Subject: ingot transfer conveyor with lifting clamp

We are a small plate and sheet-metal firm that builds foundry equipment to order. We need a two-strand transfer conveyor that takes solid ingots from a caster and lifts and clamps them, one by one, for a stacking robot. We expect to build about 20 a year, each for a different foundry, and one may cost us 38,000 euros to make.

The ingots weigh 23 kg, measure 820 x 105 x 100 mm, lie crosswise and arrive at 250 °C. They travel 750 mm above the floor. The robot's pick-up is 7.1 m from the caster's drop point, and the caster can shift by 50 mm. The robot wants an ingot every 12 s and needs 2 s of that to take it. It wants the ingot at least 75 mm above the strands and within 1 mm along the travel. Rate the pick-up for 115 kg and the run for 690 kg.

The machine may take 9.5 x 1.1 m of floor and weigh 1,100 kg. The caster spits metal, so the motor belongs at the robot's end. The robot reaches in from that end: ahead of the pick-up, nothing may cross between the two sides higher than 600 mm. Seen from there, a reject bin 1.4 m wide and 500 mm high slides 80 mm in under the right side at the pick-up.

The halls have works air at 6 bar and 400 V three-phase, with 1.1 kW for the conveyor's drive. Floors are up to 10 mm out of level. The machine stands inside the robot's fence, but a person inside must be able to stop it anywhere along the right side, to ISO 13850. If the air fails, a raised ingot must stay up.

Our laser and press brake take 3 m, and two fitters assemble each machine.

**Design reasoning**

**What the ingots ask**

There are two loads. The run carries 690 kg, or 6.77 kN, and the pick-up 115 kg, or 1.13 kN. Everything near the ingots must also be free to grow with heat. Twelve seconds less the robot's two leave ten for a whole cycle: open, sink, index, rise, clamp.

I carry the ingots on two 20B-1 roller chains 500 mm apart, with a dog on each every 32 links, or 1,016 mm. Seven steps make 7,112 mm, which suits the caster. Half that spacing would index in half the time but need 66 dogs instead of 33. The chains have 544 and 512 links, both multiples of 32, so the dogs stay paired.

**Driving the right strand without a front shaft**

The motor must sit at the robot's end, yet the robot's reach forbids a shaft across the front at chain height. A low front shaft could pass, but the right chain would have to come down to it and return through the bin's space. A second motor would need room on the right, synchronising and money.

So the head shaft lies low on the left, 355 mm high, and pulls only the left chain, which reaches it over a nose idler and a snub idler. At the caster's end that chain turns a through shaft, which drives the right chain. The left beam is therefore 505 mm deep and the right one only 127 for most of its length. The right chain's lowest hanger is about 579 mm above the floor, clear of the bin.

Chains and load weigh about 8.0 kN. With stiff, dirty rollers I allow a resistance of 0.32, so the pull is 2.56 kN. On a 20-tooth sprocket of 101.5 mm radius that is 260 N m. A 1.1 kW motor gives 7.4 N m x 64.97 x 0.91 = 438 N m. The helical-bevel gearbox is rated at 707 N m, above the 657 N m that I allow as a peak. Two 50 mm flanged bearing units carry the shaft, and a rubber-bushed arm takes the gearbox's reaction into the pedestal. The chain breaks at 95 kN. At 21.9 rpm it runs 13.9 m/min, so an index takes 4.4 s.

The price of this layout is a long, elastic path to the right strand, which needs half the pull, 1.3 kN, through its return run. Each tail bearing is therefore pushed by a spring: 67 N/mm x 43 mm = 2.9 kN with the chain hot. It follows 20 mm, or 0.25% of chain wear, and still pushes 1.5 kN. Screws give 150 mm of take-up behind the springs.

**Beams that grow and fit the laser**

Both beams come in three lengths, the longest 2,979 mm. The left is two folded channels of 3 mm sheet. The same webs in 6.35 mm plate would add about 200 kg and break the mass limit. The right beam has less depth, so it is 6.35 mm plate. Over its 3,180 mm span it carries about 0.7 N/mm, which gives 0.88 kN m and roughly 30 MPa at the hanger slots. The splice bars, 460 mm from a trestle, see more: 0.44 kN m and about 80 MPa, against S235's 235.

At 20 machines a year, nothing of our own earns a mould or a casting pattern. The frame is laser-cut S235 whose tabs locate the pieces for welding, plus sawn tube. Wear rails are sawn from 450 HB bar. Each is fixed at its middle and slides on its other seats, as 100 K moves its ends 1.5 mm. Shafts are turned C45; sprockets are 42CrMo4, whose teeth can be hardened.

Only the pedestal's sole plate is clamped to the floor. The eleven other pads can slide 5 mm, while 50 K over 7.8 m needs 4.7. The 50 K is assumed: the frame's warming must be worked out before the slots are released. Nuts on M20 studs do the levelling.

**Lifting between the strands**

The jaws must stand 190 mm over the chains to grip a raised ingot, and sink 10 mm below them to let the next one pass. That sets a stroke of 200 mm. An electric screw would do it, but air is there and costs less. One 80 mm cylinder gives 3,016 N at 6 bar. Ingot and moving parts, 115 + 52 kg, need about 1,640 N.

The cylinder pushes straight under the anvil, and four 25 mm rods guide the carriage behind it. Guides in front would block the cylinder's way out for service. The lift stands 76 mm right of the ingot's middle, which puts 86 N m on the guides. Over bushes 70 mm apart, plain bearings at 0.15 friction would drag with about 370 N, so I use ball bushes.

The anvil touches the ingot only on two 12 mm lands, with a 3 mm relief between them, to keep heat from the jaw cylinders below. Those have fluoroelastomer seals.

**Which jaw decides the place**

Two equal cylinders would leave the ingot floating between them, and a rack to centre it adds parts. I make the rear jaw the datum. Its 63 mm cylinder shuts it on a set screw with 1,750 N. The front jaw then slides the ingot against it with 1,057 N from a 50 mm cylinder, and 693 N stays on the screw.

Sliding 115 kg at 0.6 friction takes 677 N. After seals and bush friction the front jaw pushes (1,057 - 50) / 1.24 = 812 N. A 40 mm bore gives at most 754 N, or about 570 N at the pads, and fails. The pads open from 78 to 158 mm, so a 105 mm ingot may lie 26 mm off its place. Side by side the two cylinders would crowd the guide bushes, so they lie one above the other.

**Leads and stops**

All signals meet in one box on the left beam, under the guards. Leads cross below the left beam and run along its inner face in a tray and a conduit. The slack left chain hangs above that crossing, so a crowned shoe carries it half way. The jaws' hoses leave through the carriage beam and hang in a free loop. Check valves lock the lift if the air supply is lost. They sit in the valve block, though, so a burst hose would still let a raised ingot sink. The one that holds the load must go straight into the cylinder's lower port, if room is found there. That port lies about 40 mm above the floor, under the ingot, so the valve must open from beside the machine and let the load down through the throttle. Still to be worked out are its pilot line, which air trapped above the piston mustn't keep under pressure, and a hand release that works without air.

A pull cord with a button at each end runs along the right side. The ingots' ends stand out 820 / 2 - 281 = 129 mm from the beam, so for a cord close to it a hand would reach under hot, moving metal. Four folded brackets therefore hold the cord 208 mm off the beam, 79 mm past those ends, with its switch in line. They are 4.76 mm sheet, 120 mm wide, which a tug of 200 N bends to about 90 MPa. Over the bin the cord would hang in the robot's way, so it ends short of it and leaves that stretch, 1.8 m, to the front button and the cord's own end.

**Putting it together**

The fitters anchor the sole plate and pads first, then lower the pedestal and trestles onto their studs. Beam sections, rails, shafts and chains follow, then the gearmotor. The lift is built on the bench and bolted in whole. For service, the lift cylinder slides out forward behind a screwed cover, and hand holes in the left beam reach the return rails.

**Check against the brief**

- Travel: met, 750 mm high and 7,112 mm long, which takes 12 of the caster's 50 mm. The ingot lands on 145 mm of free chain between the wear rails' end and the tail sprocket, so the buyer must give the drop height, and the blow is to be worked out, then tested.
- Rate: 8.7 s of moves plus the robot's 2 s leave 1.3 s of the 12 for ramps and valve delays, still to be worked out. The lift must be down before the chain moves, so little more speed is to be had.
- Raised height: met, 85 mm for 75.
- Position within 1 mm: to be tested. Endwise, the ingot stays as the caster laid it.
- 115 kg and 690 kg: met by calculation.
- Floor space: met, about 8.6 x 1.07 m with the cord, within 9.5 x 1.1.
- Mass: estimated at 920 kg. A sum by groups comes to 993, so it is to be weighed; both meet the limit of 1,100 kg.
- Motor at the robot's end: met.
- Robot's reach: met; the front brace tops out near 502 mm, under 600.
- Bin: met, with about 1,570 mm between supports for its 1,400, and 98 mm from the right beam's outer face to the lowered front jaw for its 80.
- Air, 400 V and 1.1 kW: met; the front jaw needs 5.1 of the 6 bar, and the 400 V motor is rated 1.1 kW.
- Floor level: met, 12 mm up and about 17 down.
- Ingots at 250 °C: temperatures of the jaw cylinders and of the sensors 10 to 50 mm below the ingots are to be tested.
- Stop along the right side: provided, with the cord 79 mm outside the ingots' ends; beside the bin a stop can be 0.9 m away, so the reach is to be checked and a third button added if it is too far, and ISO 13850 is to be tested on the wired machine.
- Air failure: check valves fitted, but not met for a burst hose; holding to be tested.
- 3 m machines and two fitters: met for cut lengths; assembly time is to be tested.
- Cost: not costed; it must be priced against the 38,000 euros before release. One motor, air for lift and jaws, and laser-cut plate serve it.

Weak spots still open: at the end of their travel the springs beat the right strand's pull by only 0.2 kN, so the take-up must be reset in time, and a mark that shows when must be added. The strands and jaws are open, so safety rests on the fence. That protects nobody inside it: the buyer must say who enters while the machine runs, and guards must follow from that.

The model below still has the load's check valve in the valve block. It can't be released for building until that is moved.

design.py (build123d, millimetres) builds the pieces and their assembly, and ends with product, the parts list, where each made piece names the folder of its shop programs. Its other words: bodies: what moves as one, the first standing still; joins: how the copies of a body hold; joints: a tree, each at 0 in the pose drawn; stops: copies that meet at the end of a range; couples: gears, screws, belts and cables; springs: their two ends; cables: drawn only; order: each copy with the way it comes from, and how far; show: about six seconds of the product at work; stands: false if it is held, hung or bolted down; mounted: what a wall, door or bench holds; bends: pressed aside as the other moves; carries: the load of its use; yearly: how many are made in a year; spec: the ratings, loads, sizes and flows of such a product; drives: what moves each axis; tools: tool points with their payload; unit: two parts of one bought reducer or screw. Part 1 of 5:

FILE: design.py
"""Two-strand ingot transfer conveyor with a lifting clamp. x runs across, y from the nose to the tail, z up.

A brake motor and a helical-bevel gearbox turn the head shaft, low in the pedestal. It pulls the left chain, which turns
the tail shaft, which drives the right chain in step. The yellow unit lifts an ingot off the chains and clamps it for a robot.
It only indexes, one ingot to a pair of dogs, and only with the lift down; ingots don't gather against the jaws.
The strands and the jaws are open to the work, so the machine stands inside the robot's fence, whose gate stops it.
"""

import math
from functools import cache

from build123d import *


# Plate and sheet as stocked, inside bend radii, play of a tab in its slot
T2, T3, T5, T6, T10, T13, T16, T19, T25 = 1.9, 3.04, 4.76, 6.35, 9.53, 12.7, 15.88, 19.05, 25.4
BEND_R = {T2: 2, T3: 3.2, T5: 5}
TAB_PLAY = 0.2
SHIM = 1.52  # the left beam's forks are so much wider than it; a sheet fills the gap
SOFT_PRESS = 0.08  # interference of bought rubber and plastic rings

# Metric threads: ISO 273 clearance holes, coarse pitches, hexagons of ISO 4017 and ISO 4032
CLEAR = {3: 3.4, 4: 4.5, 5: 5.5, 6: 6.6, 8: 9, 10: 11, 12: 13.5, 16: 17.5, 18: 19, 20: 22}
COARSE = {3: 0.5, 4: 0.7, 5: 0.8, 6: 1, 8: 1.25, 10: 1.5, 12: 1.75, 14: 2, 16: 2, 20: 2.5}
FLATS = {5: 8, 6: 10, 8: 13, 10: 16, 12: 18, 14: 21, 16: 24, 18: 24, 20: 30}
HEAD_H = {5: 3.5, 6: 4, 8: 5.3, 10: 6.4, 12: 7.5, 14: 8.8, 16: 10, 20: 12.5}
NUT_H, THIN_NUT_H = 18, 10  # M20
WASHER = {10: (10.5, 20, 2), 14: (15, 28, 2.5)}  # ISO 7089: bore, outside, thickness
CLINCH_HOLE, STUD_HOLE, WELD_STUD_L = 8.7, 8.4, 10  # thin walls take M6 self-clinching nuts, tubes take M5 studs to ISO 13918
SINK = 2.24  # ISO 10642 head, in diameters

# Chain: ISO 606 20B-1 with straight plates. It is closed above the beam, the take-up slack, with a riveting link no wider than the others
CHAIN_TOP, STRAND_X = 750, 250
PITCH, ROLLER_D, LINK_H, LINK_T, PIN_D, PIN_L = 31.75, 19.05, 26.4, 3.5, 10.2, 43.2
INNER_GAP, INNER_W, OUTER_H = 19.56, 29, 25
LEFT_LINKS, RIGHT_LINKS, DOG_EVERY = 544, 512, 32
DOG_H, DOG_T, DOG_L, DOG_TOP, DOG_Y = 25, 6, 52, 32, 1100  # DOG_Y: where one pair stands
DOG_GAP, DOG_LAP = INNER_W + 2, 6  # the inner links swing between the prongs, so that the chain bends backward too
RUN_Z = CHAIN_TOP - LINK_H / 2

# Chain wheels
SPROCKET_N, NOSE_N, SNUB_N = 20, 10, 15  # the dogs point inward on the snub idler, and clear its hub by 4
SPROCKET_R, NOSE_R, SNUB_R = (PITCH / 2 / math.sin(math.pi / n) for n in (SPROCKET_N, NOSE_N, SNUB_N))
TOOTH_W, TOOTH_H, TOOTH_TAPER = 18.5, 6, 3
SEAT_R, SEAT_ANGLE, FLANK = 9.65, 130, 0.15  # between ISO 606's smallest and largest tooth gap
HUB_D, HUB_SHORT, HUB_LONG = 85, 14, 20
IDLER_HUB_D, IDLER_W, IDLER_LIP_D = 64, 28, 42
TAIL_Y, TAIL_Z = 8213, RUN_Z - SPROCKET_R
HEAD_Y, HEAD_Z = TAIL_Y - 8001, 355
NOSE_Y, NOSE_Z = {-1: 115, 1: 330}, RUN_Z - NOSE_R  # -1 is the left strand, 1 the right
RETURN_Z = RUN_Z - 2 * NOSE_R
SNUB_Y, SNUB_Z = 228, RETURN_Z - SNUB_R
SHOE_Y, SHOE_R, SHOE_LEAD, SHOE_ARC, SHOE_BOTTOM, SHOE_SCREWS = 7800, 400, 38, 21, 562, (-10, 75)

# Beams
JOINTS, JOINT_GAP = (0, 2660, 5640, 8400), 1  # three lengths that fit the laser and the brake
LEFT_W, LEFT_TOP, LEFT_BOTTOM, LEFT_LIP = 80, 745, 240, 15
RIGHT_W, RIGHT_TOP, RIGHT_BOTTOM, RIGHT_START = 62, 742, 615, 260
RIGHT_BELLY = ((7710, RIGHT_BOTTOM), (7760, 532), (7960, 532), (8220, 445))  # houses the tail sprocket and the rear leg's block
LEFT_OUT, LEFT_IN = -STRAND_X - LEFT_W / 2, -STRAND_X + LEFT_W / 2
RIGHT_IN, RIGHT_OUT = STRAND_X - RIGHT_W / 2, STRAND_X + RIGHT_W / 2
INNER_FACE, OUTER_FACE = {-1: LEFT_IN, 1: RIGHT_IN}, {-1: LEFT_OUT, 1: RIGHT_OUT}
ROOM = {-1: LEFT_W - 2 * T3, 1: RIGHT_W - 2 * T6}
SPLICE_W, SPLICE_H, SPLICE_Z, SPLICE_GRID = 90, 420, 472, (44, 182, 2, 3)
BAR_L, BAR_H, BAR_Z, BAR_GRID = 290, 36, 672, (50, 0, 6, 1)  # right splices

# Rails under the chains, and what carries them
RAIL_W, RAIL_H, RAIL_GAP, RAMP_H, RAMP_ANGLE = 15.875, 19.05, 4, 3, 20
RAIL_DROP = ROLLER_D / 2 + RAIL_H  # pitch line to a rail's underside
RAIL_L, RAIL_HOLES, RAIL_START = 2550, (75, 675, 1275, 1875, 2475), 410
RETURN_L, RETURN_HOLES, RETURN_START = 2130, (65, 1065, 2065), {-1: 1500, 1: 1360}
CHAIR_L, CHAIR_TAB, CHAIR_HOLE, CHAIR_SLOT = 50, 20, -12, 10
# A wear rail is fixed at its middle and slides on its other chairs; 100 K moves its ends by 1.5
RAIL_FIXED, RAIL_SLIDES, RAIL_TRAVEL = RAIL_HOLES[2] + CHAIR_HOLE, [y + CHAIR_SLOT for y in RAIL_HOLES[:2] + RAIL_HOLES[3:]], 3
SLIDE_SCREW_D, SLIDE_SCREW_L, SLIDE_SCREW_NECK, SLIDE_SCREW_TIP, RAIL_PLAY = 8, 10, 2.6, 11, 0.4  # ISO 7379, M6
TROUGH, HANGER_BAR, HANGER_TAB, HANGER_OUT = 14, 12, 8, 3  # the dogs pass through the troughs
CRADLE_W, CRADLE_H, CRADLE_LEAD = 24, 8, 1  # a return rail is fixed at its first hanger and slides in the others
SAG_Y, SAG_Z, SAG_L, SAG_H = 960, 222.5, 300, 47  # a shoe carries the slack left chain over the leads that cross under the beam
SAG_SPAN, SAG_HORN, SAG_THREAD = 160, 25, 12  # it lies in two hangers and is screwed to the first
HAND_HOLE, HAND_COVER, HAND_SCREWS, HAND_AT, HEAD_HAND_HOLE = (170, 100), (230, 124), 200, (200, 105), (670, 420)  # HAND_AT: from a return rail's start
BLOCK_L, BLOCK_TAB, BLOCK_BOLTS, BLOCK_THREAD, BLOCK_Z, TAIL_BLOCK_Z = 76, 16, 50, 21, 365, 470

# Pedestal
NOSE_SKEW, NOSE_AT = 24, 10  # its front runs back toward the right strand
NOSE_OUTLINE = ((-270, 118), (-88, 118), (-88, 88), (5, 88), (82, 127), (82, 175), (62, 230), (62, 638), (-52, 638), (-62, 590), (-270, 200))
NOSE_SLOT_Z, NOSE_SLOT_L, NOSE_SLOT_W, NOSE_SLOT_AT = 395, 315, 28, -8
BASE_X, BASE_Y, BASE_WING, BASE_TOP, SKIRT_H = (-555, -148), (-80, 540), (-138, 120), 140, 85
CHEEK_TOP, CHEEK_NOTCH, SHAFT_HOLE = 575, 44, 66
CHEEK_BLOCKS = ((85, 540), (470, 540), (420, 330))
CHEEK_OUT = {-1: LEFT_W / 2 + SHIM + T16, 1: LEFT_W / 2 + T16}  # from the chain to the cheeks' outer faces
RIB, RIB_X, RIB_SKEW = (130, 60), -488, 12
SOLE_X, SOLE_AHEAD, SOLE_BACK, SOLE_WINGS = (-440, -174), 52, 520, ((-548, -5), BASE_WING)
SOLE_WINDOW, SOLE_WINDOW_AT = (240, 300), (-335, 275)
SOLE_ANCHORS = ((-415, -85), (-196, 8), (-185, 490))
JACKS, JACK_L = ((-475, 25), (-520, 480), (-163, 150), (-163, 340)), 215

# Head drive
SHAFT_D, SHAFT_FIT, SHAFT_THREAD, SPACER_D, SLEEVE_PLAY = 50, 0.03, 24, 60, 0.2
KEY, GEAR_KEY = (14, 9, 32, 5.5), (12, 8, 100, 5)  # DIN 6885 B: width, height, length, depth in the shaft
END_WASHER_D = 62
UCF_SIDE, UCF_BOLTS, UCF_FLANGE, UCF_HUB_D, UCF_HUB_H = 143, 111, 18, 112, 40  # UCF210
RING_D, RING_L, RING_AT, GRUB_AT = 62.5, 51.6, 3, 9  # UC210 insert
RATIO, EFFICIENCY, MOTOR_NM, MOTOR_RPM = 64.97, 0.91, 7.4, 1420
GEAR_X, GEAR_W, GEAR_HUB_L, GEAR_HUB_D, GEAR_BORE = -439, 140, 150, 55, 40
GEAR_R, GEAR_FOOT, GEAR_L, GEAR_FACE, GEAR_DROP = 85, 132, 170, 220, 45
MOTOR_D, MOTOR_L, MOTOR_FINS, MOTOR_BOX, MOTOR_BOX_H = 174, 318, (47, 188), 98, 134  # IEC 90S with a brake
MOTOR_FLANGE, MOTOR_SPIGOT, MOTOR_PCD, MOTOR_SHAFT_D, MOTOR_SHAFT_L = 140, 95, 115, 24, 50  # B14
ARM_BOLTS, ARM_EYE, ARM_EDGE, ARM_BOSS = ((-55, -110), (55, -110), (-55, -60), (55, -60)), (125, -160), 18, 34
BUSH_D, BUSH_L = 40, 40
LUG_SIZE = (110, 80)
BEARING_BORE, BEARING_D, BEARING_W = 20, 47, 20.6  # 3204
BEARING_SEAT = BEARING_D - 0.02  # N7, ground, as the outer ring turns; shoulder and circlip locate it
AXLE_D, AXLE_THREAD = 28, 20
CLIP_D, CLIP_T, CLIP_GROOVE = 49.5, 1.75, 1.85  # DIN 472

# Take-up
TAKE_UP = (-50, 100)
GUIDE_OUT, GUIDE_LIP, GUIDE_HALF = 38.1, 25.4, 51.5
TAKE_UP_X = {s: INNER_FACE[s] - s * (GUIDE_OUT - T6 / 2) for s in (-1, 1)}
UCT_L, UCT_H, UCT_W, UCT_NOSE, UCT_SLOT, UCT_FLOOR, UCT_TETHER = 120, 117, 36, 90, 6.8, 51, (-50, 43)
RING_X = {s: INNER_FACE[s] - s * (T13 + RING_AT) for s in (-1, 1)}  # outer ends of the tail's inner rings
SPRING_D, SPRING_WIRE, SPRING_COILS, SPRING_L, SPRING_FREE = 54, 9, 11, 152, 195  # drawn with the chain hot, 2.9 kN; on a cold chain it is set 10 shorter
SEAT_D, SEAT_T, SEAT_PILOT, SEAT_BORE, UCT_EYE = 56, 8, 8, 21, (26, 50)
TRAVELLER, TRAVELLER_RECESS, PACK_BOLTS = (68, 100), 4, 72
PACK_BOLT_L, PACK_THREAD, PACK_NUT_H, PACK_HEAD_HOLE = 270, 9, 4, 18  # threaded rods, long enough for their nuts to draw the free spring in
FOLLOW_UP = (-14, 20)  # a bearing yields until its spring seat meets the nut, and follows 0.25% of chain wear until the rods' locked nuts do
TRAVELLER_Y = TAIL_Y - UCT_NOSE - SEAT_T - SPRING_L + TRAVELLER_RECESS - T25
TAKE_UP_LUG_Y, TAKE_UP_LUG_W, TAKE_UP_SCREW_L, END_FLOAT = TRAVELLER_Y + TAKE_UP[0] - 2 * THIN_NUT_H, 66, 220, 0.3
LOCK_SCREW_L, LOCK_TIP = 20, (3.8, 1.9)
END_STOP = (JOINTS[3] - TAIL_Y - TAKE_UP[1] - UCT_L / 2 - FLATS[8] / 2, 15.5)  # from a guide's end and from its back
ENCODER_D, ENCODER_W, ENCODER_L = 100, 26, 35
SHOULDER_D, TAIL_SLOT = 57.15, 64

# Trestles, legs and feet
TRESTLES, BEARER_Y = (2200, 5380, 6500), 8050
TIE, TUBE, POST_W, WALL, VENT_D = 76.2, 50.8, 38.1, 3.2, 3.5
TIE_X, SHORT_TIE_X, BEARER_X = (-420, 325), (-308, 325), (-420, -120)
POST_TOP, POST_HEAD_Z, GUSSET = 575, (490, 700), (130, 220)
CLEAT_W, CLEAT_H = 84, 150
LEG_X, LEG_Y, LEG_TOP, LEG_SLOT, CROTCH = (RIGHT_OUT, RIGHT_IN - T10), (465, 8280), (700, 553), (66, 52), 200
LEG_HALF = ((45, CROTCH), (58, 140), (88, 140), (100, 165), (100, 250), (57, 295))
LEG_HOLES, LEG_HOLE_D = ((-22, 400), (28, 280), (-28, 280)), 22
BRACE_D, BRACE_Z, BRACE_PAD, BRACE_GRID = 60.325, (235, 468), (126, 100), (90, 64, 2, 2)
TAIL_TIE_D, TAIL_TIE_Y, TAIL_TIE_Z, TAIL_PAD_Z = 41.275, LEG_Y[1], 526, (450, 553)
STAND_X, STAND_Y, STAND_POSTS, STAND_STUBS, STAND_Z = -360, (6440, 8380), (6620, 7400, 8330), (6750, 8220), 445
FOOT_PAD, FOOT_L, FOOT_LUG, FOOT_HOLE, ANCHOR_AT = (70, 120), (230, 290), (60, 88), 24, 42  # the pads are anchored first; two nuts a stud level the frame
FOOT_SLIDE = (-2, 5)  # only the sole plate is clamped; the pads' anchors are set, their nuts eased and locked, and the pads slide as the frame warms
SHORT_FOOT_X, RIGHT_FOOT_X, POST_X = -90, 290, RIGHT_IN + POST_W / 2

# Lift; the carriage is drawn raised
LIFT_X, LIFT_Y, STROKE = 76, 1015, 200
BODY_W, BODY_Y, BODY_Z, BODY_FRONT_Z = 117, (955, 1720), (LEFT_BOTTOM + T16, 311), 195
FRONT_FLANGE, FRONT_SCREWS = 28, ((970, 225), (970, 325))
CYLINDER_Z, CYLINDER_PLATE_L, SWITCH_HOLE = 345, 120, 56
LIFT_E, LIFT_CAP, LIFT_BODY, LIFT_TG, LIFT_BORE, LIFT_ROD = 94, 43, 128 + STROKE, 72, 80, 25  # ISO 15552
LIFT_COLLAR, LIFT_COLLAR_H, LIFT_WH, LIFT_AM = 45, 34.2, 46, 40
G18, G38 = (9.73, 0.907), (16.66, 1.337)  # ISO 228 ports
STAYS, BODY_FOOT_X = (1140, 1520), 28
GUIDES, ROD_SPAN, ROD_D, ROD_L, ROD_FLANGE, FLANGE_WAIST = (1280, 1640), 60, 25, 335, (104, 56), 40
GUIDE_Y, ROD_GRID = sum(GUIDES) / 2, (ROD_SPAN, GUIDES[1] - GUIDES[0], 2, 2)
ROD_SEAT, ROD_PRESS, KNOCK_OUT = 16, 0.04, 5  # each guide rod is pressed to the floor of a bored seat
GUIDE_PLATE_L, GUIDE_BOLTS, GUIDE_SEAT_L, SOCKET_HOLE, BODY_RAMP_Y = 430, (76, 240, 2, 2), 40, 48, 1210
BALL_BUSH_D, BALL_BUSH_L, BUSH_PLAY = 35, 40, 0.04  # KH2540
BALL_BUSH_PRESS, JAW_BUSH_PRESS = 0.025, 0.05  # drawn cups and wrapped bushes come this much too wide, inside and out, and take their size from the seat
SLEEVE_D, SLEEVE_L, SLEEVE_COLLAR, BOND_GAP = 42, 109, (46, 5), 0.15  # the sleeves find their line on the rods while their bond sets
SCRAPER_H, BUFFER_D, BUFFER_H, BUFFER_STUD, BUFFER_GRID = 4, 20, 10, 15, (0, 270, 1, 2)  # lowered, the buffers are squeezed by 1.4
BEAM_W, BEAM_H, BEAM_TOP, BEAM_END = 63.5, 114.3, 672, 1672
BEAM_BOTTOM = BEAM_TOP - BEAM_H
HEAD_W, HEAD_L, HEAD_TOP, YOKE_W = 202, 96, 822, 120
YOKE_Z, YOKE_HOLE = CYLINDER_Z + LIFT_WH + STROKE + THIN_NUT_H + 1, 23
HOSE_WINDOW, HOSE_WINDOW_Z = (52, 38), 647
PILLAR_D, PILLAR_SPAN, PILLAR_Z, PILOT, PILOT_PLAY, HEAD_THREAD = 20, 94, 664, 3, 0.05, 20  # pillars and yoke space the head's plates
ANVIL_L, ANVIL_REACH, ANVIL_SCREWS, ANVIL_THREAD = 102, 40, (90, HEAD_L - T13, 2, 2), 15  # it reaches 65 past the ingot's middle
ANVIL_LAND, ANVIL_RELIEF = 12, 3  # the hot ingot lies on two lands only, which keeps the jaw cylinders cool

# Jaws, drawn closed. The rear one is the datum: it shuts on a set screw with 1750 N, and the front one slides the ingot to it with 1057 N
JAW_W, JAW_TOP, JAW_NOTCH, JAW_GAP, JAW_STROKE = 202, CHAIN_TOP + STROKE - 10, 90, 7, 40
FRONT_JAW_BOTTOM, REAR_JAW_BOTTOM, FINGER_R = 592, 694, 24
JAW_POST, JAW_POST_X, JAW_CAP = 50.8, 74, (66, 76)
PAD, PAD_Z, PAD_SCREWS = (48, 80), 882, 48
SLIDE_Z, SLIDE_GRID, JAW_ROD_D, JAW_ROD_L, JAW_ROD_HOLE = 765, (2 * JAW_POST_X, 50), 20, 162, 24
JAW_BUSH, JAW_SCRAPER_D = (23, 10, 30, 1.5), 26  # ISO 3547: seat, its length, flange, its height
CLAMP_ROD, CLAMP_THREAD, CLAMP_WH, CLAMP_PORT = 16, 16, 8, 8.2  # ISO 21287
CLAMP_BORE, CLAMP_E, CLAMP_L, CLAMP_TG = (50, 63), (65.5, 75.5), (85, 89), (46.5, 56.5)  # front and rear
CLAMP_Z, CLAMP_PLAY = (786, 712), 1.5  # one over the other, the front jaw's nearest the pads
FITTING_WAY, ELBOW_DROP = (30, 22), 5  # a notch beside each cylinder's window passes its fittings
FLOAT_D, FLOAT_NECK, FLOAT_BORE, FLOAT_HOLE, FLOAT_RECESS = 20, 13.2, 10.5, 14, (22, 8)
DATUM_AT, DATUM_SCREW_L, OVERSTROKE = (-29, CLAMP_Z[1]), 60, 1  # the screw is drawn set for the narrowest ingot; 13 further in, it centres one of 105

# Air stand under the grey cover
AIR_X, AIR_Y, AIR_TOP, AIR_FLANGE = LIFT_X + 39, (1722, 2238), 708, 76
AIR_BOLTS = [(LIFT_X - 10, y) for y in (1760, TRESTLES[0])]
STAND_SEAT_Y = (1690, 1790)
COVER_W, COVER_H, COVER_Y, COVER_SCREWS = 96, 72, (1650, 2160), (1760, 1880, 2000, 2120)
RECEIVER_D, RECEIVER_H, RECEIVER_Y, RECEIVER_Z, RECEIVER_BOLTS = 120, 260, 2075, 435, 160
RECEIVER_SEAMS, RECEIVER_BOSS, RECEIVER_BOSS_Z = 180, 50, 30
VALVE, VALVE_Y, VALVE_Z, VALVE_SCREWS = (170, 70, 72), 1885, 580, 140
VALVE_ROWS, VALVE_STATIONS = (24, 50), (-70, -45, -20, 10, 40, 68)  # switches, front jaw, rear jaw, lift, supply, plug

# Guards
GUARD_SLOPE = 33
GUARD_Z, GUARD_Y, GUARD_EAVE, GUARD_SKIRT, GUARD_BRACKETS = 588, (15, 1260), (-40, 1385), 70, (730, 1200)
REAR_COVER_Z, REAR_COVER_Y, REAR_COVER_RUN, REAR_COVER_SKIRT, REAR_BRACKETS = 525, (1260, 1740), 235, 60, (1385, 1690)
BRACKET_RUN, BRACKET_DROP, BRACKET_FLANGE, BRACKET_HOLE = 215, 135, 26, 16
BRACKET_ON_BEAM, BRACKET_ON_GUARD = (40, 110), (55, 180)
GUARD_STAY_Y, GUARD_STAY_W, GUARD_STAY_Z = 20, 30, 385
HATCH, HATCH_HOLE, HATCH_AT, HATCH_SCREWS = (90, 240), (70, 180), (-75, 1550), 214  # in the rear cover, over the air regulator
NIP_Y, NIP_H, NIP_Z, NIP_RETURN, NIP_SCREW_Y, NIP_SCREWS = (8350, 8466), 230, 617, 60, 8375, 160

# Electrics and services
BOX, BOX_X, BOX_Y, BOX_Z, BOX_WALL = (360, 190, 77), -469, 975, 215, 1.5
BOX_SCREWS_Y, BOX_SCREWS_Z, BOX_BRACKET_H = 150, 277, 48
BOARD, BOARD_AT, BOARD_LIFT, BOARD_GRID, BOARD_HOLE = (300, 110, 1.6), (13, 25), 30, (65, 70, 5, 2), 3.2
EARTH_AT, EARTH_STUD_L, EARTH_POINT, LUG_L = ((155, -76), (-158, -70), (-158, -30)), 10, (1190, 275), 21.5  # studs for supply, lid and frame
GLAND_Z, TRUNKS = 148, ((-144, 20), (-112, -16))  # TRUNKS: the terminals that the control socket is wired to
GLANDS = {"valves": 842, "front stop": 880, "discharge": 902, "encoder": 924, "rear stop": 946, "infeed": 968,
          "dog": 990, "lift down": 1012, "lift up": 1034, "over lift": 1056, "over jaw": 1078, "air": 1100}
SENSORS = {"over lift": LIFT_Y, "over jaw": LIFT_Y + 70, "infeed": 7700}
HOME, HOME_GAP, HOME_THREAD, HOME_L = (2455, 306), 4.5, 50, 70  # the dog sensor faces a dog on the first return rail, below the pins, when an index ends
SENSOR_Z, SENSOR_OUT, SENSOR_SCREWS, SENSOR_SHELF, SENSOR_UP, SENSOR_DOWN = 650, 26, 42, 26, 24, 80
DISCHARGE_Y, DISCHARGE_Z = 400, 690
STOP_Z, STOP_BOX, STOP_FIX = 620, (68, 68, 53), (20, 27)
CORD_D, CORD_Z, CORD_EYES, EYE_D, EYE_WIRE = 3, 680, (2250, 4200, 6150), 36, 8  # DIN 580 M6; the cord ends short of the reject bin
CORD_OUT, CORD_DROP, CORD_FLANGE, CORD_SCREWS = 190, 30, (120, 42), 80  # brackets hold the cord past the ingots' ends; CORD_DROP: down to their sheet
PULL_Y, PULL_BOX, PULL_SCREWS, PULL_GLANDS = 8000, (90, 40, 36), (104, -10), 40
TRAY_X, TRAY_W, TRAY_H, TRAY_Y = -150, 96, 26, (1110, 2060)
CONDUIT_X, CONDUIT_D, CONDUIT_WALL, CONDUIT_Y, CLIP_REACH = -170, 31.75, 1.5, (2170, 8090), 30
CONDUIT_Z = LEFT_BOTTOM + 2 + CONDUIT_D / 2
SERVICE_Y, SERVICE_Z, SERVICE_SCREWS = 1550, 370, 150
OILER_Y, OILER_Z, OILER_D, OILER_H, OILER_PUMP, OILER_SCREWS = 2060, 470, 28, 140, (44, 40, 32), 205
NOZZLES = {-1: (2010, 345), 1: (2140, 664)}

UP, DOWN = (Align.CENTER, Align.CENTER, Align.MIN), (Align.CENTER, Align.CENTER, Align.MAX)
X, Y, Z = Vector(1, 0, 0), Vector(0, 1, 0), Vector(0, 0, 1)


# ---------------------------------------------------------------- places and features

def along(x, y, z, way=1):
    """Place for a piece drawn in side view: its z points to +x, or with way -1 to -x."""
    return Location(Plane((x, y, z), x_dir=Y * way, z_dir=X * way))


def across(x, y, z, way=1):
    """Place for a piece drawn in front view: its z points to the nose, or with way -1 to the tail."""
    return Location(Plane((x, y, z), x_dir=X * way, z_dir=-Y * way))


def under(x, y, z):
    """Place for a piece that hangs head down."""
    return Location((x, y, z), (180, 0, 0))


def grid(dx, dy, nx, ny, at=(0, 0)):
    return [(at[0] + dx * (i - (nx - 1) / 2), at[1] + dy * (j - (ny - 1) / 2)) for i in range(nx) for j in range(ny)]


def pair(span, u, v):
    return grid(span, 0, 2, 1, (u, v))


def outline(*points):
    """A polygon in the sketch, whichever way round its corners are given."""
    area = sum(a[0] * b[1] - b[0] * a[1] for a, b in zip(points, points[1:] + points[:1]))
    return Polygon(*(points if area > 0 else points[::-1]), align=None)


def span(u0, u1, v0, v1, mode=Mode.ADD):
    with Locations(((u0 + u1) / 2, (v0 + v1) / 2)):
        Rectangle(abs(u1 - u0), abs(v1 - v0), mode=mode)


def holes(d, places):
    if places:
        with Locations(*places):
            Circle(d / 2, mode=Mode.SUBTRACT)


def slots(w, h, places):
    """Slots for tabs of w x h."""
    if places:
        with Locations(*places):
            Rectangle(w + TAB_PLAY, h + TAB_PLAY, mode=Mode.SUBTRACT)


def tapped(d, depth, places):
    """Blind tapped holes, drilled three pitches deeper than their thread."""
    with Locations(*places):
        Cylinder(d / 2, depth, align=DOWN, mode=Mode.SUBTRACT)
        Cylinder(round(d - COARSE[d], 1) / 2, depth + 3 * COARSE[d], align=DOWN, mode=Mode.SUBTRACT)


def countersunk(d, places):
    with Locations(*places):
        CounterSinkHole(CLEAR[d] / 2, SINK * d / 2, counter_sink_angle=90)


def lead_in(top, t, way):
    """A ground bevel along a plate's top edge, on its upper face or with way -1 on its lower one."""
    split(bisect_by=Plane((0, top, t - RAMP_H if way > 0 else RAMP_H), z_dir=(Z * way).rotate(Axis.X, -way * RAMP_ANGLE)), keep=Keep.BOTTOM)


def setback(t):
    return BEND_R[t] + t


def flange(a, b, angle, flat, t):
    """A bend and its flat leg on the edge a-b of a sheet that lies left of that edge; a positive angle folds up."""
    edge, s, turn = Vector(*b) - Vector(*a), math.copysign(1, angle), math.radians(abs(angle))
    r, middle = BEND_R[t], setback(t) if angle > 0 else -BEND_R[t]
    on = lambda radius, k: Vector(radius * math.sin(k * turn), middle - s * radius * math.cos(k * turn))
    leg = Vector(math.cos(turn), s * math.sin(turn)) * flat
    with BuildPart() as bent:
        with BuildSketch(Plane(Vector(*a), x_dir=edge.cross(Z), z_dir=-edge)):
            with BuildLine():
                ThreePointArc(on(r, 0), on(r, 0.5), on(r, 1))
                Polyline(on(r, 1), on(r, 1) + leg, on(r + t, 1) + leg, on(r + t, 1))
                ThreePointArc(on(r + t, 1), on(r + t, 0.5), on(r + t, 0))
                Line(on(r + t, 0), on(r, 0))
            make_face()
        extrude(amount=edge.length, dir=edge.normalized())
    return bent.part


def box_tube(w, h, length):
    """Hollow section along z."""
    with BuildPart() as tube:
        with BuildSketch():
            RectangleRounded(w, h, 2 * WALL)
            RectangleRounded(w - 2 * WALL, h - 2 * WALL, WALL, mode=Mode.SUBTRACT)
        extrude(amount=length)
    return tube.part


def round_tube(d, wall, length):
    with BuildPart() as tube:
        with BuildSketch():
            Circle(d / 2)
            Circle(d / 2 - wall, mode=Mode.SUBTRACT)
        extrude(amount=length)
    return tube.part


def turned(*points):
    """A half section of (diameter, z) corners, revolved about z."""
    with BuildPart() as body:
        with BuildSketch(Plane.XZ):
            outline(*[(d / 2, z) for d, z in points])
        revolve(axis=Axis.Z)
    return body.part


def nose_y(x):
    """Where the back of the nose plate lies."""
    return NOSE_AT + (x + STRAND_X) * math.tan(math.radians(NOSE_SKEW))


# ---------------------------------------------------------------- the chains' paths

# Wheels in the order that a chain meets them: y, z and radius, negative where the chain's back runs on it
WHEELS = {-1: ((TAIL_Y, TAIL_Z, SPROCKET_R), (NOSE_Y[-1], NOSE_Z, NOSE_R), (SNUB_Y, SNUB_Z, -SNUB_R), (HEAD_Y, HEAD_Z, SPROCKET_R)),
          1: ((TAIL_Y, TAIL_Z, SPROCKET_R), (NOSE_Y[1], NOSE_Z, NOSE_R), (SHOE_Y, RETURN_Z - SHOE_R, -SHOE_R))}
LINKS = {-1: LEFT_LINKS, 1: RIGHT_LINKS}
FIRST_DOG = round((TAIL_Y - DOG_Y) / PITCH)


def on_wheel(wheel, heading):
    return Vector(wheel[0] + wheel[2] * math.sin(heading), wheel[1] - wheel[2] * math.cos(heading))


def chain_stretches(side):
    """Straight runs and wraps in turn, each as its length in pitches and a function that gives a point on it."""
    wheels = WHEELS[side]
    steps = list(zip(wheels, wheels[1:] + wheels[:1]))
    ways = [math.atan2(b[1] - a[1], b[0] - a[0]) - math.asin((b[2] - a[2]) / math.dist(a[:2], b[:2])) for a, b in steps]
    stretches = []
    for (a, b), way, onward in zip(steps, ways, ways[1:] + ways[:1]):
        p, q, sense = on_wheel(a, way), on_wheel(b, way), math.copysign(1, b[2])
        wrap = sense * (sense * (onward - way) % math.tau)
        stretches.append(((q - p).length / PITCH, lambda k, p=p, q=q: p + (q - p) * k))
        stretches.append((wrap / 2 / math.asin(PITCH / 2 / b[2]), lambda k, b=b, way=way, wrap=wrap: on_wheel(b, way + wrap * k)))
    return stretches


@cache
def chain_pins(side):
    """Every pin in side view, from the top of the tail sprocket on. The run back to the tail takes up the odd length."""
    lengths, points = map(list, zip(*chain_stretches(side)))
    lengths[lengths.index(max(lengths[2:]))] += LINKS[side] - sum(lengths)
    pins, start = [], 0
    for length, point in zip(lengths, points):
        pins += [point((n - start) / length) for n in range(len(pins), min(math.ceil(start + length), LINKS[side]))]
        start += length
    return pins


def link_places(side):
    pins = chain_pins(side)
    return [Location((p + q) / 2, (0, 0, math.degrees(math.atan2(p.Y - q.Y, p.X - q.X)))) for p, q in zip(pins, pins[1:] + pins[:1])]


def in_mesh(side, k, x):
    """Place on the axis of wheel k, turned so that a tooth gap holds a roller."""
    y, z, r = WHEELS[side][k]
    pin = min(chain_pins(side), key=lambda p: abs(math.dist((p.X, p.Y), (y, z)) - abs(r)))
    return along(x, y, z) * Rot(0, 0, math.degrees(math.atan2(pin.Y - z, pin.X - y)))


RAILS = [RAIL_START + k * (RAIL_L + RAIL_GAP) for k in range(3)]
CHAIRS = [y + at for y in RAILS for at in RAIL_HOLES]
CHAIR_Z = RUN_Z - RAIL_DROP - T10 / 2
RETURNS = {s: [RETURN_START[s] + k * (RETURN_L + RAIL_GAP) for k in range(3)] for s in (-1, 1)}
HANGERS = {s: [y + at for y in RETURNS[s] for at in RETURN_HOLES] for s in (-1, 1)}
RETURN_SLOPE = math.degrees(math.atan2(TAIL_Z - HEAD_Z, TAIL_Y - HEAD_Y))
RETURN_BED = {-1: Location((-STRAND_X, HEAD_Y, HEAD_Z), (RETURN_SLOPE, 0, 0)) * Pos(0, 0, -SPROCKET_R - RAIL_DROP),
              1: Pos(STRAND_X, 0, RETURN_Z - RAIL_DROP)}  # undersides of the return rails
RETURN_TABS = [(p.Y, p.Z) for p in ((RETURN_BED[-1] * Pos(0, y, CHAIR_TAB / 2)).position for y in HANGERS[-1])]
SAG_HANGERS = pair(SAG_SPAN, SAG_Y, SAG_Z)
LEG_BLOCKS, POST_BLOCKS = list(zip(LEG_Y, (BAR_Z, TAIL_BLOCK_Z))), [(y, BAR_Z) for y in TRESTLES]
BLOCKS = {-1: sorted([*CHEEK_BLOCKS, *[(y, BLOCK_Z) for y in (*STAYS, *TRESTLES, *STAND_STUBS, BEARER_Y)], LEG_BLOCKS[1]]), 1: sorted(LEG_BLOCKS + POST_BLOCKS)}
BRACKETS = [(y, GUARD_Z) for y in GUARD_BRACKETS] + [(y, REAR_COVER_Z) for y in REAR_BRACKETS]
FLANGE_HOLE = BEND_R[T3] + BRACKET_HOLE  # from a bracket's web to the holes in its flanges
BOX_BRACKETS = [BOX_Y + s * BOX_SCREWS_Y - FLANGE_HOLE for s in (-1, 1)]
BOX_SCREW_ZS = [BOX_SCREWS_Z + s * BOX_BRACKET_H / 4 for s in (-1, 1)]
TAIL_PAD_BOLTS = pair(BLOCK_BOLTS, *LEG_BLOCKS[1])
NIP_HOLES = grid(0, NIP_SCREWS, 1, 2, (NIP_SCREW_Y, NIP_Z))
SPLICE_HOLES = [p for y in JOINTS[1:3] for p in grid(*SPLICE_GRID, (y, SPLICE_Z))]
BAR_HOLES = [p for y in JOINTS[1:3] for p in grid(*BAR_GRID, (y, BAR_Z))]
POST_HOLES = [p for at in POST_BLOCKS for p in pair(BLOCK_BOLTS, *at)]
LEG_TOP_HOLES = pair(BLOCK_BOLTS, *LEG_BLOCKS[0])
STOP_HOLES = [(s * STOP_FIX[0], STOP_Z + s * STOP_FIX[1]) for s in (-1, 1)]
BRACKET_HOLES = [(y - T3 - FLANGE_HOLE, z - drop) for y, z in BRACKETS for drop in BRACKET_ON_BEAM]
BOX_BRACKET_HOLES = [(y - T3 - FLANGE_HOLE, z) for y in BOX_BRACKETS for z in BOX_SCREW_ZS]
SERVICE_HOLES = pair(SERVICE_SCREWS, SERVICE_Y, SERVICE_Z) + grid(0, OILER_SCREWS, 1, 2, (OILER_Y, OILER_Z))
OUTER_NUTS = BRACKET_HOLES + BOX_BRACKET_HOLES + SERVICE_HOLES + NIP_HOLES + [NOZZLES[-1], EARTH_POINT]
HAND_HOLES = [HEAD_HAND_HOLE] + [(round(p.Y), round(p.Z)) for p in ((RETURN_BED[-1] * Pos(0, y + half, 0) * Pos(0, *HAND_AT)).position for y in RETURNS[-1] for half in (0, RETURN_L / 2))]
HAND_NUTS = [p for at in HAND_HOLES for p in pair(HAND_SCREWS, *at)]
INNER_NUTS = [p for y in SENSORS.values() for p in pair(SENSOR_SCREWS, y, SENSOR_Z)] + HAND_NUTS
EYE_HOLES = [(y, CORD_Z + (EYE_D - CORD_D) / 2 - EYE_WIRE) for y in CORD_EYES]
PULL_HOLES = pair(PULL_SCREWS[0], PULL_Y, CORD_Z + PULL_SCREWS[1])
CORD_X, CORD_BRACKETS = RIGHT_OUT + CORD_OUT, [(y, CORD_Z - CORD_DROP) for y in (*CORD_EYES, PULL_Y)]
CORD_HOLES = [p for y, z in CORD_BRACKETS for p in pair(CORD_SCREWS, y, z - BEND_R[T5] - BRACKET_HOLE)]
HATCH_NUTS = grid(0, HATCH_SCREWS, 1, 2, HATCH_AT)
PILLARS = pair(PILLAR_SPAN, 0, PILLAR_Z)
HEAD_HOLES = PILLARS + pair(PILLAR_SPAN, 0, YOKE_Z + T16 / 2)
SLIDES = grid(*SLIDE_GRID, 2, 2, (0, SLIDE_Z))
CLAMP_SCREWS = [grid(square, square, 2, 2, (0, z)) for square, z in zip(CLAMP_TG, CLAMP_Z)]
RECEIVER_HOLES, VALVE_HOLES = pair(RECEIVER_BOLTS, RECEIVER_Y, RECEIVER_Z), pair(VALVE_SCREWS, VALVE_Y, VALVE_Z + VALVE[1] / 2 + 10)
SENSOR_PLACES = [along(LEFT_IN, y, SENSOR_Z) for y in SENSORS.values()] + [along(RIGHT_IN, DISCHARGE_Y, DISCHARGE_Z, -1)]


# ---------------------------------------------------------------- beams

def within(k, places):
    """Those places in side view that lie on beam section k, measured from its joint."""
    return [(y - JOINTS[k], z) for y, z in places if JOINTS[k] < y < JOINTS[k + 1]]


def shaft_slot(k):
    """Open to the tail, so that the tail shaft slides in, and as deep as take-up and springs together let it go."""
    start = TAIL_Y + TAKE_UP[0] + FOLLOW_UP[0] - JOINTS[k]
    holes(TAIL_SLOT, [(start, TAIL_Z)])
    span(start, JOINTS[3], TAIL_Z - TAIL_SLOT / 2, TAIL_Z + TAIL_SLOT / 2, Mode.SUBTRACT)


def left_channel(k, outer):
    """One side of a section of the deep beam: a web with two lips that face the chain."""
    start = JOINT_GAP + (0 if k else round(nose_y(LEFT_OUT + LEFT_LIP if outer else LEFT_IN)))
    end, low, high = JOINTS[k + 1] - JOINTS[k], LEFT_BOTTOM + setback(T3), LEFT_TOP - setback(T3)
    lips = [flange(a, b, 90 if outer else -90, LEFT_LIP - setback(T3), T3) for a, b in (((start, low), (end, low)), ((end, high), (start, high)))]
    with BuildPart() as channel:
        with BuildSketch():
            span(start, end, low, high)
            slots(CHAIR_TAB, T10, within(k, [(y, CHAIR_Z) for y in CHAIRS]))
            slots(T10, CHAIR_TAB, [Location(p, RETURN_SLOPE) for p in within(k, RETURN_TABS)])
            slots(BLOCK_TAB, T25, within(k, BLOCKS[-1]))
            holes(CLEAR[12], within(k, [p for at in BLOCKS[-1] for p in pair(BLOCK_BOLTS, *at)] + [w[:2] for w in WHEELS[-1][1:3]]))
            holes(CLEAR[8], within(k, SPLICE_HOLES))
            holes(CLINCH_HOLE, within(k, OUTER_NUTS if outer else INNER_NUTS))
            holes(SHAFT_HOLE, within(k, [(HEAD_Y, HEAD_Z)]))
            if not outer:
                holes(CLEAR[18], within(k, [HOME]))
                with Locations(*within(k, HAND_HOLES)):
                    SlotOverall(*HAND_HOLE, mode=Mode.SUBTRACT)
            if k == 2 and not outer:
                shaft_slot(k)
        extrude(amount=T3)
        add(lips)
    return channel.part


def right_plate(k, outer):
    """One side of a section of the shallow beam."""
    start, end = JOINT_GAP if k else RIGHT_START, JOINTS[k + 1] - JOINTS[k]
    bottom = [(start, RIGHT_BOTTOM), *within(k, RIGHT_BELLY)]
    with BuildPart() as side:
        with BuildSketch():
            outline(*bottom, (end, bottom[-1][1]), (end, RIGHT_TOP), (start, RIGHT_TOP))
            slots(CHAIR_TAB, T10, within(k, [(y, CHAIR_Z) for y in CHAIRS]))
            slots(CHAIR_TAB, T13, within(k, [(SHOE_Y + y, SHOE_BOTTOM - T13 / 2) for y in SHOE_SCREWS]))
            slots(T10, 2 * HANGER_TAB - TAB_PLAY, within(k, [(y, RIGHT_BOTTOM) for y in HANGERS[1]]))
            slots(BLOCK_TAB, T25, within(k, BLOCKS[1]))
            holes(CLEAR[12], within(k, [(NOSE_Y[1], NOSE_Z)] + (LEG_TOP_HOLES if outer else POST_HOLES + TAIL_PAD_BOLTS)))
            holes(CLEAR[10], within(k, BAR_HOLES))
            holes(6, within(k, NIP_HOLES + CORD_HOLES + [NOZZLES[1]] if outer else pair(SENSOR_SCREWS, DISCHARGE_Y, DISCHARGE_Z)))  # M6
            holes(4, within(k, [(LEG_Y[1] + y, z) for y, z in STOP_HOLES] if outer else []))  # M4
            if k == 2 and not outer:
                shaft_slot(k)
        extrude(amount=T6)
    return side.part


def make_left_head_outer():
    return left_channel(0, True)


def make_left_head_inner():
    return left_channel(0, False)


def make_left_middle_outer():
    return left_channel(1, True)


def make_left_middle_inner():
    return left_channel(1, False)


def make_left_tail_outer():
    return left_channel(2, True)


def make_left_tail_inner():
    return left_channel(2, False)


def make_right_head_outer():
    return right_plate(0, True)


def make_right_head_inner():
    return right_plate(0, False)


def make_right_middle_outer():
    return right_plate(1, True)


def make_right_middle_inner():
    return right_plate(1, False)


def make_right_tail_outer():
    return right_plate(2, True)


def make_right_tail_inner():
    return right_plate(2, False)


def tabbed_spacer(room, width):
    """Spaces a beam's sides, with a tab in each."""
    Rectangle(room, CHAIR_L)
    Rectangle(width - 2, CHAIR_TAB)  # the tabs end 1 short, for the plug weld


def chair(room, width):
    """Carries a wear rail, fixed by the tapped hole or sliding in the slot."""
    with BuildPart() as seat:
        with BuildSketch():
            tabbed_spacer(room, width)
            holes(5, [(0, CHAIR_HOLE)])  # M5
            SlotCenterPoint((0, CHAIR_L / 2), (0, CHAIR_SLOT - RAIL_TRAVEL), SLIDE_SCREW_D + RAIL_PLAY, mode=Mode.SUBTRACT)
        extrude(amount=T10)
    return seat.part


def make_left_chair():
    return chair(ROOM[-1], LEFT_W)


def make_right_chair():
    return chair(ROOM[1], RIGHT_W)


def make_shoe_bearer():
    with BuildPart() as bearer:
        with BuildSketch():
            tabbed_spacer(ROOM[1], RIGHT_W)
            holes(CLEAR[6], [(0, 0)])
        extrude(amount=T13)
    return bearer.part


def bolting_block(room, width):
    """Welded between a beam's sides, it gives the supports' bolts their thread."""
    with BuildPart() as block:
        with BuildSketch():
            Rectangle(room, BLOCK_L)
            Rectangle(width - 2, BLOCK_TAB)
        extrude(amount=T25)
        tapped(12, BLOCK_THREAD, [along(s * room / 2, y, T25 / 2, s) for s in (-1, 1) for y, _ in pair(BLOCK_BOLTS, 0, 0)])
    return block.part


def make_bolting_block():
    return bolting_block(ROOM[-1], LEFT_W)


def make_narrow_block():
    return bolting_block(ROOM[1], RIGHT_W)


def rail_cradle():
    """A notch with a lead-in for the rail, between two troughs for the dogs."""
    half, knee = (RAIL_W + RAIL_PLAY) / 2, CRADLE_H - RAMP_H
    for s in (-1, 1):
        span(s * CRADLE_W / 2, s * ROOM[1] / 2, -TROUGH, 2 * CHAIR_TAB, Mode.SUBTRACT)
    span(-RAIL_W, RAIL_W, CRADLE_H, 2 * CHAIR_TAB, Mode.SUBTRACT)
    Polygon((-half, 0), (half, 0), (half, knee), (half + CRADLE_LEAD, CRADLE_H), (-half - CRADLE_LEAD, CRADLE_H), (-half, knee), align=None, mode=Mode.SUBTRACT)


def make_left_hanger():
    with BuildPart() as hanger:
        with BuildSketch():
            span(-ROOM[-1] / 2, ROOM[-1] / 2, -TROUGH - HANGER_BAR, 2 * CHAIR_TAB)
            span(1 - LEFT_W / 2, LEFT_W / 2 - 1, 0, CHAIR_TAB)
            rail_cradle()
        extrude(amount=T10)
        with Locations(across(0, 0, T10 / 2)):
            Hole(CLEAR[5] / 2)
    return hanger.part


def make_right_hanger():
    half, top, bottom = RIGHT_W / 2 + HANGER_OUT, RIGHT_BOTTOM + HANGER_TAB - RETURN_Z + RAIL_DROP, -TROUGH - HANGER_BAR
    with BuildPart() as hanger:
        with BuildSketch() as face:
            span(-half, half, bottom, top)
            chamfer(face.vertices().group_by(Axis.Y)[0], HANGER_TAB)
            rail_cradle()
        extrude(amount=T10)
        with Locations(across(0, 0, T10 / 2)):
            Hole(CLEAR[5] / 2)
    return hanger.part


def make_sag_hanger():
    """Its horns straddle the left beam from below, which centres the notch under the chain."""
    half, top = LEFT_W / 2 + HANGER_BAR, LEFT_BOTTOM + SAG_HORN - SAG_Z
    with BuildPart() as hanger:
        with BuildSketch() as face:
            span(-half, half, -TROUGH - HANGER_BAR, top)
            chamfer(face.vertices().group_by(Axis.Y)[0], HANGER_TAB)
            slots(LEFT_W, 2 * SAG_HORN - TAB_PLAY, [(0, top)])
            rail_cradle()
        extrude(amount=T10)
        with Locations(across(0, 0, T10 / 2)):
            Hole(CLEAR[5] / 2)
    return hanger.part


def make_hand_cover():
    with BuildPart() as cover:
        with BuildSketch():
            SlotOverall(*HAND_COVER)
            holes(CLEAR[6], pair(HAND_SCREWS, 0, 0))
        extrude(amount=T2)
    return cover.part


def make_splice_plate():
    with BuildPart() as plate:
        with BuildSketch():
            RectangleRounded(SPLICE_W, SPLICE_H, 8)
            holes(8, grid(*SPLICE_GRID))  # M8
        extrude(amount=T10)
    return plate.part


def make_splice_bar():
    with BuildPart() as bar:
        with BuildSketch():
            RectangleRounded(BAR_L, BAR_H, 4)
            holes(10, grid(*BAR_GRID))  # M10
        extrude(amount=T13)
    return bar.part


def rail(length, way):
    """The chain runs along y in the given way, and meets a ramp."""
    with BuildPart() as bar:
        Box(RAIL_W, length, RAIL_H, align=(Align.CENTER, Align.MIN, Align.MIN))
        split(bisect_by=Plane((0, 0 if way > 0 else length, RAIL_H - RAMP_H), z_dir=Z.rotate(Axis.X, way * RAMP_ANGLE)), keep=Keep.BOTTOM)
    return bar.part


def make_wear_rail():
    with BuildPart() as bar:
        add(rail(RAIL_L, -1))
        countersunk(5, [(0, RAIL_FIXED, RAIL_H)])
        with Locations(*[(0, y) for y in RAIL_SLIDES]):
            Hole(6 / 2)  # M6
    return bar.part


def make_return_rail():
    with BuildPart() as bar:
        add(rail(RETURN_L, 1))
        with Locations((0, RETURN_HOLES[0])):
            Hole(5 / 2)  # M5
    return bar.part

def make_return_shoe():
    """Leads the right chain's return run down to the tail sprocket."""
    r = SHOE_R - ROLLER_D / 2
    top = Vector(0, RETURN_Z - ROLLER_D / 2 - SHOE_BOTTOM)
    toe = top + Vector(0, r).rotate(Axis.Z, -SHOE_ARC) - Vector(0, r)
    with BuildPart() as shoe:
        with BuildSketch():
            with BuildLine():
                Polyline(top, (-SHOE_LEAD, top.Y), (-SHOE_LEAD, 0), (toe.X, 0), toe)
                RadiusArc(toe, top, -r)
            make_face()
        extrude(amount=T16)
        tapped(6, 15, [across(y, 0, T16 / 2) for y in SHOE_SCREWS])
    return shoe.part


def make_sag_shoe():
    """Halves the left chain's free run from the head sprocket to the first return rail; crowned, so that a sagging chain rides up it."""
    r = SHOE_R - ROLLER_D / 2
    with BuildPart() as shoe:
        with BuildSketch():
            span(-SAG_L / 2, SAG_L / 2, 0, 2 * SAG_H)
            with Locations((0, SAG_H - r)):
                Circle(r, mode=Mode.INTERSECT)
        extrude(amount=T16)
        tapped(5, SAG_THREAD, [across(-SAG_SPAN / 2, 0, T16 / 2)])
    return shoe.part


# ---------------------------------------------------------------- pedestal

def make_pedestal_base():
    nose_end = -STRAND_X + NOSE_OUTLINE[0][0] * math.cos(math.radians(NOSE_SKEW))
    with BuildPart() as base:
        with BuildSketch():
            outline((BASE_X[0] + T6, BASE_Y[0]), *[(x, nose_y(x)) for x in (nose_end, BASE_X[1])], BASE_WING, (BASE_WING[0], BASE_Y[1]), (BASE_X[0] + T6, BASE_Y[1]))
            holes(CLEAR[20], JACKS)
        extrude(amount=T10)
    return base.part


def make_pedestal_skirt():
    """Stiffens the base's outer edge; its upright holds the guard's front corner."""
    with BuildPart() as skirt:
        with BuildSketch():
            span(*BASE_Y, BASE_TOP + T10 - SKIRT_H, BASE_TOP + T10)
            span(GUARD_STAY_Y - GUARD_STAY_W / 2, GUARD_STAY_Y + GUARD_STAY_W / 2, BASE_TOP, GUARD_STAY_Z + GUARD_STAY_W / 2)
            holes(6, [(GUARD_STAY_Y, GUARD_STAY_Z)])  # M6
        extrude(amount=T6)
    return skirt.part


def make_pedestal_rib():
    """Backs the low end of the nose plate."""
    with BuildPart() as rib:
        with BuildSketch():
            outline((0, 0), (RIB[0], 0), (RIB[0], T6), (T6, RIB[1]), (0, RIB[1]))
        extrude(amount=T6)
    return rib.part


def cheek_outline(front):
    span(front, BASE_Y[1], BASE_TOP, CHEEK_TOP)
    with Locations((SNUB_Y, CHEEK_TOP)):
        SlotCenterToCenter(2 * (CHEEK_TOP - SNUB_Z), CHEEK_NOTCH, rotation=90, mode=Mode.SUBTRACT)  # clears the snub idler's bolt
    holes(SHAFT_HOLE, [(HEAD_Y, HEAD_Z)])
    holes(CLEAR[12], [p for at in CHEEK_BLOCKS for p in pair(BLOCK_BOLTS, *at)])


def cheek_blank(side):
    with BuildPart() as blank:
        with BuildSketch():
            cheek_outline(nose_y(LEFT_IN + T16 if side > 0 else LEFT_OUT - SHIM))
            holes(14, grid(UCF_BOLTS, UCF_BOLTS, 2, 2, (HEAD_Y, HEAD_Z)))  # M14, UCF210
            holes(10, grid(*BRACE_GRID, (LEG_Y[0], BRACE_Z[0])) if side > 0 else [])  # M10
        extrude(amount=T16)
    return blank.part


def cheek(side):
    with BuildPart() as plate:
        add(cheek_blank(side))
        lead_in(CHEEK_TOP, T16, -side)
    return plate.part


def make_outer_cheek():
    return cheek(-1)


def make_inner_cheek():
    return cheek(1)


def make_cheek_shim():
    with BuildPart() as shim:
        with BuildSketch():
            cheek_outline(JOINTS[0])
        extrude(amount=SHIM)
    return shim.part


def make_nose_plate():
    with BuildPart() as plate:
        with BuildSketch():
            outline(*NOSE_OUTLINE)
            with Locations((NOSE_SLOT_AT, NOSE_SLOT_Z)):
                SlotOverall(NOSE_SLOT_L, NOSE_SLOT_W, rotation=90, mode=Mode.SUBTRACT)  # to inspect chain and sprocket
        extrude(amount=T6)
    return plate.part


def make_torque_lug():
    eye = HEAD_Z + ARM_EYE[1] - BASE_TOP
    with BuildPart() as lug:
        with BuildSketch():
            outline((-LUG_SIZE[0] / 2, 0), (LUG_SIZE[0] / 2, 0), (LUG_SIZE[0] / 4, LUG_SIZE[1]), (-LUG_SIZE[0] / 4, LUG_SIZE[1]))
            holes(16, [(0, eye)])  # M16
        extrude(amount=T19)
    return lug.part


def make_sole_plate():
    left, right = SOLE_WINGS
    with BuildPart() as sole:
        with BuildSketch() as face:
            outline(*[(x, nose_y(x) - SOLE_AHEAD) for x in SOLE_X], right, (right[0], SOLE_BACK), (left[0], SOLE_BACK), left, (SOLE_X[0], left[1]))
            fillet(face.vertices(), 6)
            with Locations(SOLE_WINDOW_AT):
                RectangleRounded(*SOLE_WINDOW, 30, mode=Mode.SUBTRACT)
            holes(20 + TAB_PLAY, JACKS)
            holes(CLEAR[12], SOLE_ANCHORS)
        extrude(amount=T10)
    return sole.part


# ---------------------------------------------------------------- trestles, legs and feet

def make_foot_pad():
    with BuildPart() as pad:
        with BuildSketch():
            RectangleRounded(*FOOT_PAD, 30)
            holes(20 + TAB_PLAY, [(0, 0)])
            with Locations((0, ANCHOR_AT - sum(FOOT_SLIDE) / 2)):
                SlotCenterToCenter(FOOT_SLIDE[1] - FOOT_SLIDE[0], CLEAR[12], rotation=90, mode=Mode.SUBTRACT)
        extrude(amount=T10)
    return pad.part


def make_foot_lug():
    with BuildPart() as lug:
        with BuildSketch():
            Rectangle(*FOOT_LUG)
            holes(FOOT_HOLE, [(0, 0)])
        extrude(amount=T13)
    return lug.part


def tie(ends, studs):
    """Drawn along z from its left end; y is up."""
    with BuildPart() as tube:
        add(box_tube(TIE, TIE, ends[1] - ends[0]))
        with Locations(*[across(0, 0, x - ends[0]) for x in studs]):
            Hole(FOOT_HOLE / 2)
    return tube.part


def make_cross_tie():
    return tie(TIE_X, (STAND_X, RIGHT_FOOT_X))


def make_short_tie():
    return tie(SHORT_TIE_X, (SHORT_FOOT_X, RIGHT_FOOT_X))


def make_tail_bearer():
    return tie(BEARER_X, (STAND_X,))


def make_post():
    return box_tube(POST_W, TIE, POST_TOP - LEFT_BOTTOM)


def make_post_head():
    with BuildPart() as plate:
        with BuildSketch() as face:
            span(-CLEAT_W / 2, CLEAT_W / 2, *POST_HEAD_Z)
            fillet(face.vertices(), 5)
            holes(CLEAR[12], pair(BLOCK_BOLTS, 0, BAR_Z))
        extrude(amount=T10)
    return plate.part


def make_post_ledge():
    with BuildPart() as ledge:  # the right beam's inner plate stands on it, level with the left beam
        Box(TIE - 4 * WALL, RIGHT_BOTTOM - POST_TOP, T6, align=(Align.CENTER, Align.MIN, Align.MIN))
    return ledge.part


def make_gusset():
    with BuildPart() as gusset:
        with BuildSketch():
            outline((-T13, 0), (0, T13), (0, GUSSET[1]), (-T13, GUSSET[1]), (-GUSSET[0], T13), (-GUSSET[0], 0))
        extrude(amount=T6)
    return gusset.part


def cleat_blank(t):
    with BuildPart() as blank:
        with BuildSketch() as face:
            span(-CLEAT_W / 2, CLEAT_W / 2, 0, CLEAT_H)
            fillet(face.vertices().group_by(Axis.Y)[-1], 10)
            holes(CLEAR[12], pair(BLOCK_BOLTS, 0, BLOCK_Z - LEFT_BOTTOM))
        extrude(amount=t)
    return blank.part


def make_cleat():
    with BuildPart() as cleat:
        add(cleat_blank(T6))
        lead_in(CLEAT_H, T6, -1)
    return cleat.part


def make_cleat_shim():
    return cleat_blank(SHIM)


def forked_leg(n, stop_screws):
    half = [*LEG_HALF, (LEG_HALF[-1][0], LEG_TOP[n])]
    with BuildPart() as leg:
        with BuildSketch() as face:
            outline(*half, *[(-u, z) for u, z in reversed(half)])
            fillet([corner for corner in face.vertices() if abs(corner.X) > LEG_HALF[0][0] + 1], 10)
            holes(LEG_HOLE_D, LEG_HOLES)
            holes(CLEAR[12], pair(BLOCK_BOLTS, 0, LEG_BLOCKS[n][1]))
            holes(4, stop_screws)  # M4
            with Locations((0, CROTCH)):
                RectangleRounded(LEG_SLOT[0], 2 * LEG_SLOT[1], 24, mode=Mode.SUBTRACT)  # room for the foot's stud and upper nut
        extrude(amount=T10)
    return leg.part


def make_forked_leg():
    return forked_leg(0, STOP_HOLES)


def make_rear_leg():
    return forked_leg(1, [])


BRACE_RUN = Vector(RIGHT_OUT - LEFT_IN - T16 - T10, 0, BRACE_Z[1] - BRACE_Z[0])
BRACE_RAKE = BRACE_RUN.get_angle(X)


def make_front_brace():
    """Drawn along z; both ends are mitred to stand upright."""
    lean = Vector(-math.sin(math.radians(BRACE_RAKE)), 0, math.cos(math.radians(BRACE_RAKE)))
    with BuildPart() as brace:
        with Locations((0, 0, -BRACE_D)):
            add(round_tube(BRACE_D, WALL, BRACE_RUN.length + 2 * BRACE_D))
        split(bisect_by=Plane((0, 0, 0), z_dir=lean), keep=Keep.TOP)
        split(bisect_by=Plane((0, 0, BRACE_RUN.length), z_dir=lean), keep=Keep.BOTTOM)
    return brace.part


def make_brace_pad():
    with BuildPart() as pad:
        with BuildSketch():
            RectangleRounded(*BRACE_PAD, 10)
            holes(CLEAR[10], grid(*BRACE_GRID) + [(0, 0)])  # the middle one vents the tube
        extrude(amount=T10)
    return pad.part


def make_tail_tie():
    return round_tube(TAIL_TIE_D, WALL, RIGHT_IN - LEFT_IN - 2 * T10)


def make_tail_tie_pad():
    with BuildPart() as pad:
        with BuildSketch() as face:
            span(-CLEAT_W / 2, CLEAT_W / 2, *TAIL_PAD_Z)
            fillet(face.vertices(), 10)
            holes(CLEAR[12], pair(BLOCK_BOLTS, 0, TAIL_BLOCK_Z) + [(0, TAIL_TIE_Z)])  # the upper one vents the tube
        extrude(amount=T10)
    return pad.part


def make_stand_sill():
    with BuildPart() as sill:
        add(box_tube(TIE, TUBE, STAND_Y[1] - STAND_Y[0]))
        with Locations(*[across(0, 0, y - STAND_Y[0]) for y in (TRESTLES[2], BEARER_Y)]):
            Hole(FOOT_HOLE / 2)
    return sill.part


def make_stand_rail():
    return box_tube(TUBE, TUBE, STAND_Y[1] - STAND_POSTS[0] + TUBE)


def vented_tube(length):
    with BuildPart() as tube:
        add(box_tube(TUBE, TUBE, length))
        with Locations(across(0, -TUBE / 2, length / 2)):
            Cylinder(VENT_D / 2, 2 * WALL, align=DOWN, mode=Mode.SUBTRACT)  # vent for welding
    return tube.part


def make_stand_post():
    return vented_tube(STAND_Z - TUBE / 2 - LEFT_BOTTOM + TIE)


def make_stand_stub():
    return vented_tube(LEFT_OUT - SHIM - T6 - STAND_X - TUBE / 2)


# ---------------------------------------------------------------- shafts and wheels

def tooth_gap(n):
    """Half an ISO 606 tooth gap that points along x: the seat's floor, the seat's end, and the flank's middle and tip."""
    r, flank_r = PITCH / 2 / math.sin(math.pi / n), FLANK * ROLLER_D * (n + 2)
    out = Vector(-1, 0).rotate(Axis.Z, (90 / n - SEAT_ANGLE) / 2)
    centre, back = Vector(r, 0) + out * (SEAT_R + flank_r), out * -flank_r
    sweep = math.degrees(math.acos((centre.length ** 2 + flank_r ** 2 - (r + TOOTH_H) ** 2) / (2 * centre.length * flank_r))) - centre.get_angle(out)
    return Vector(r - SEAT_R, 0), centre + back, centre + back.rotate(Axis.Z, sweep / 2), centre + back.rotate(Axis.Z, sweep)
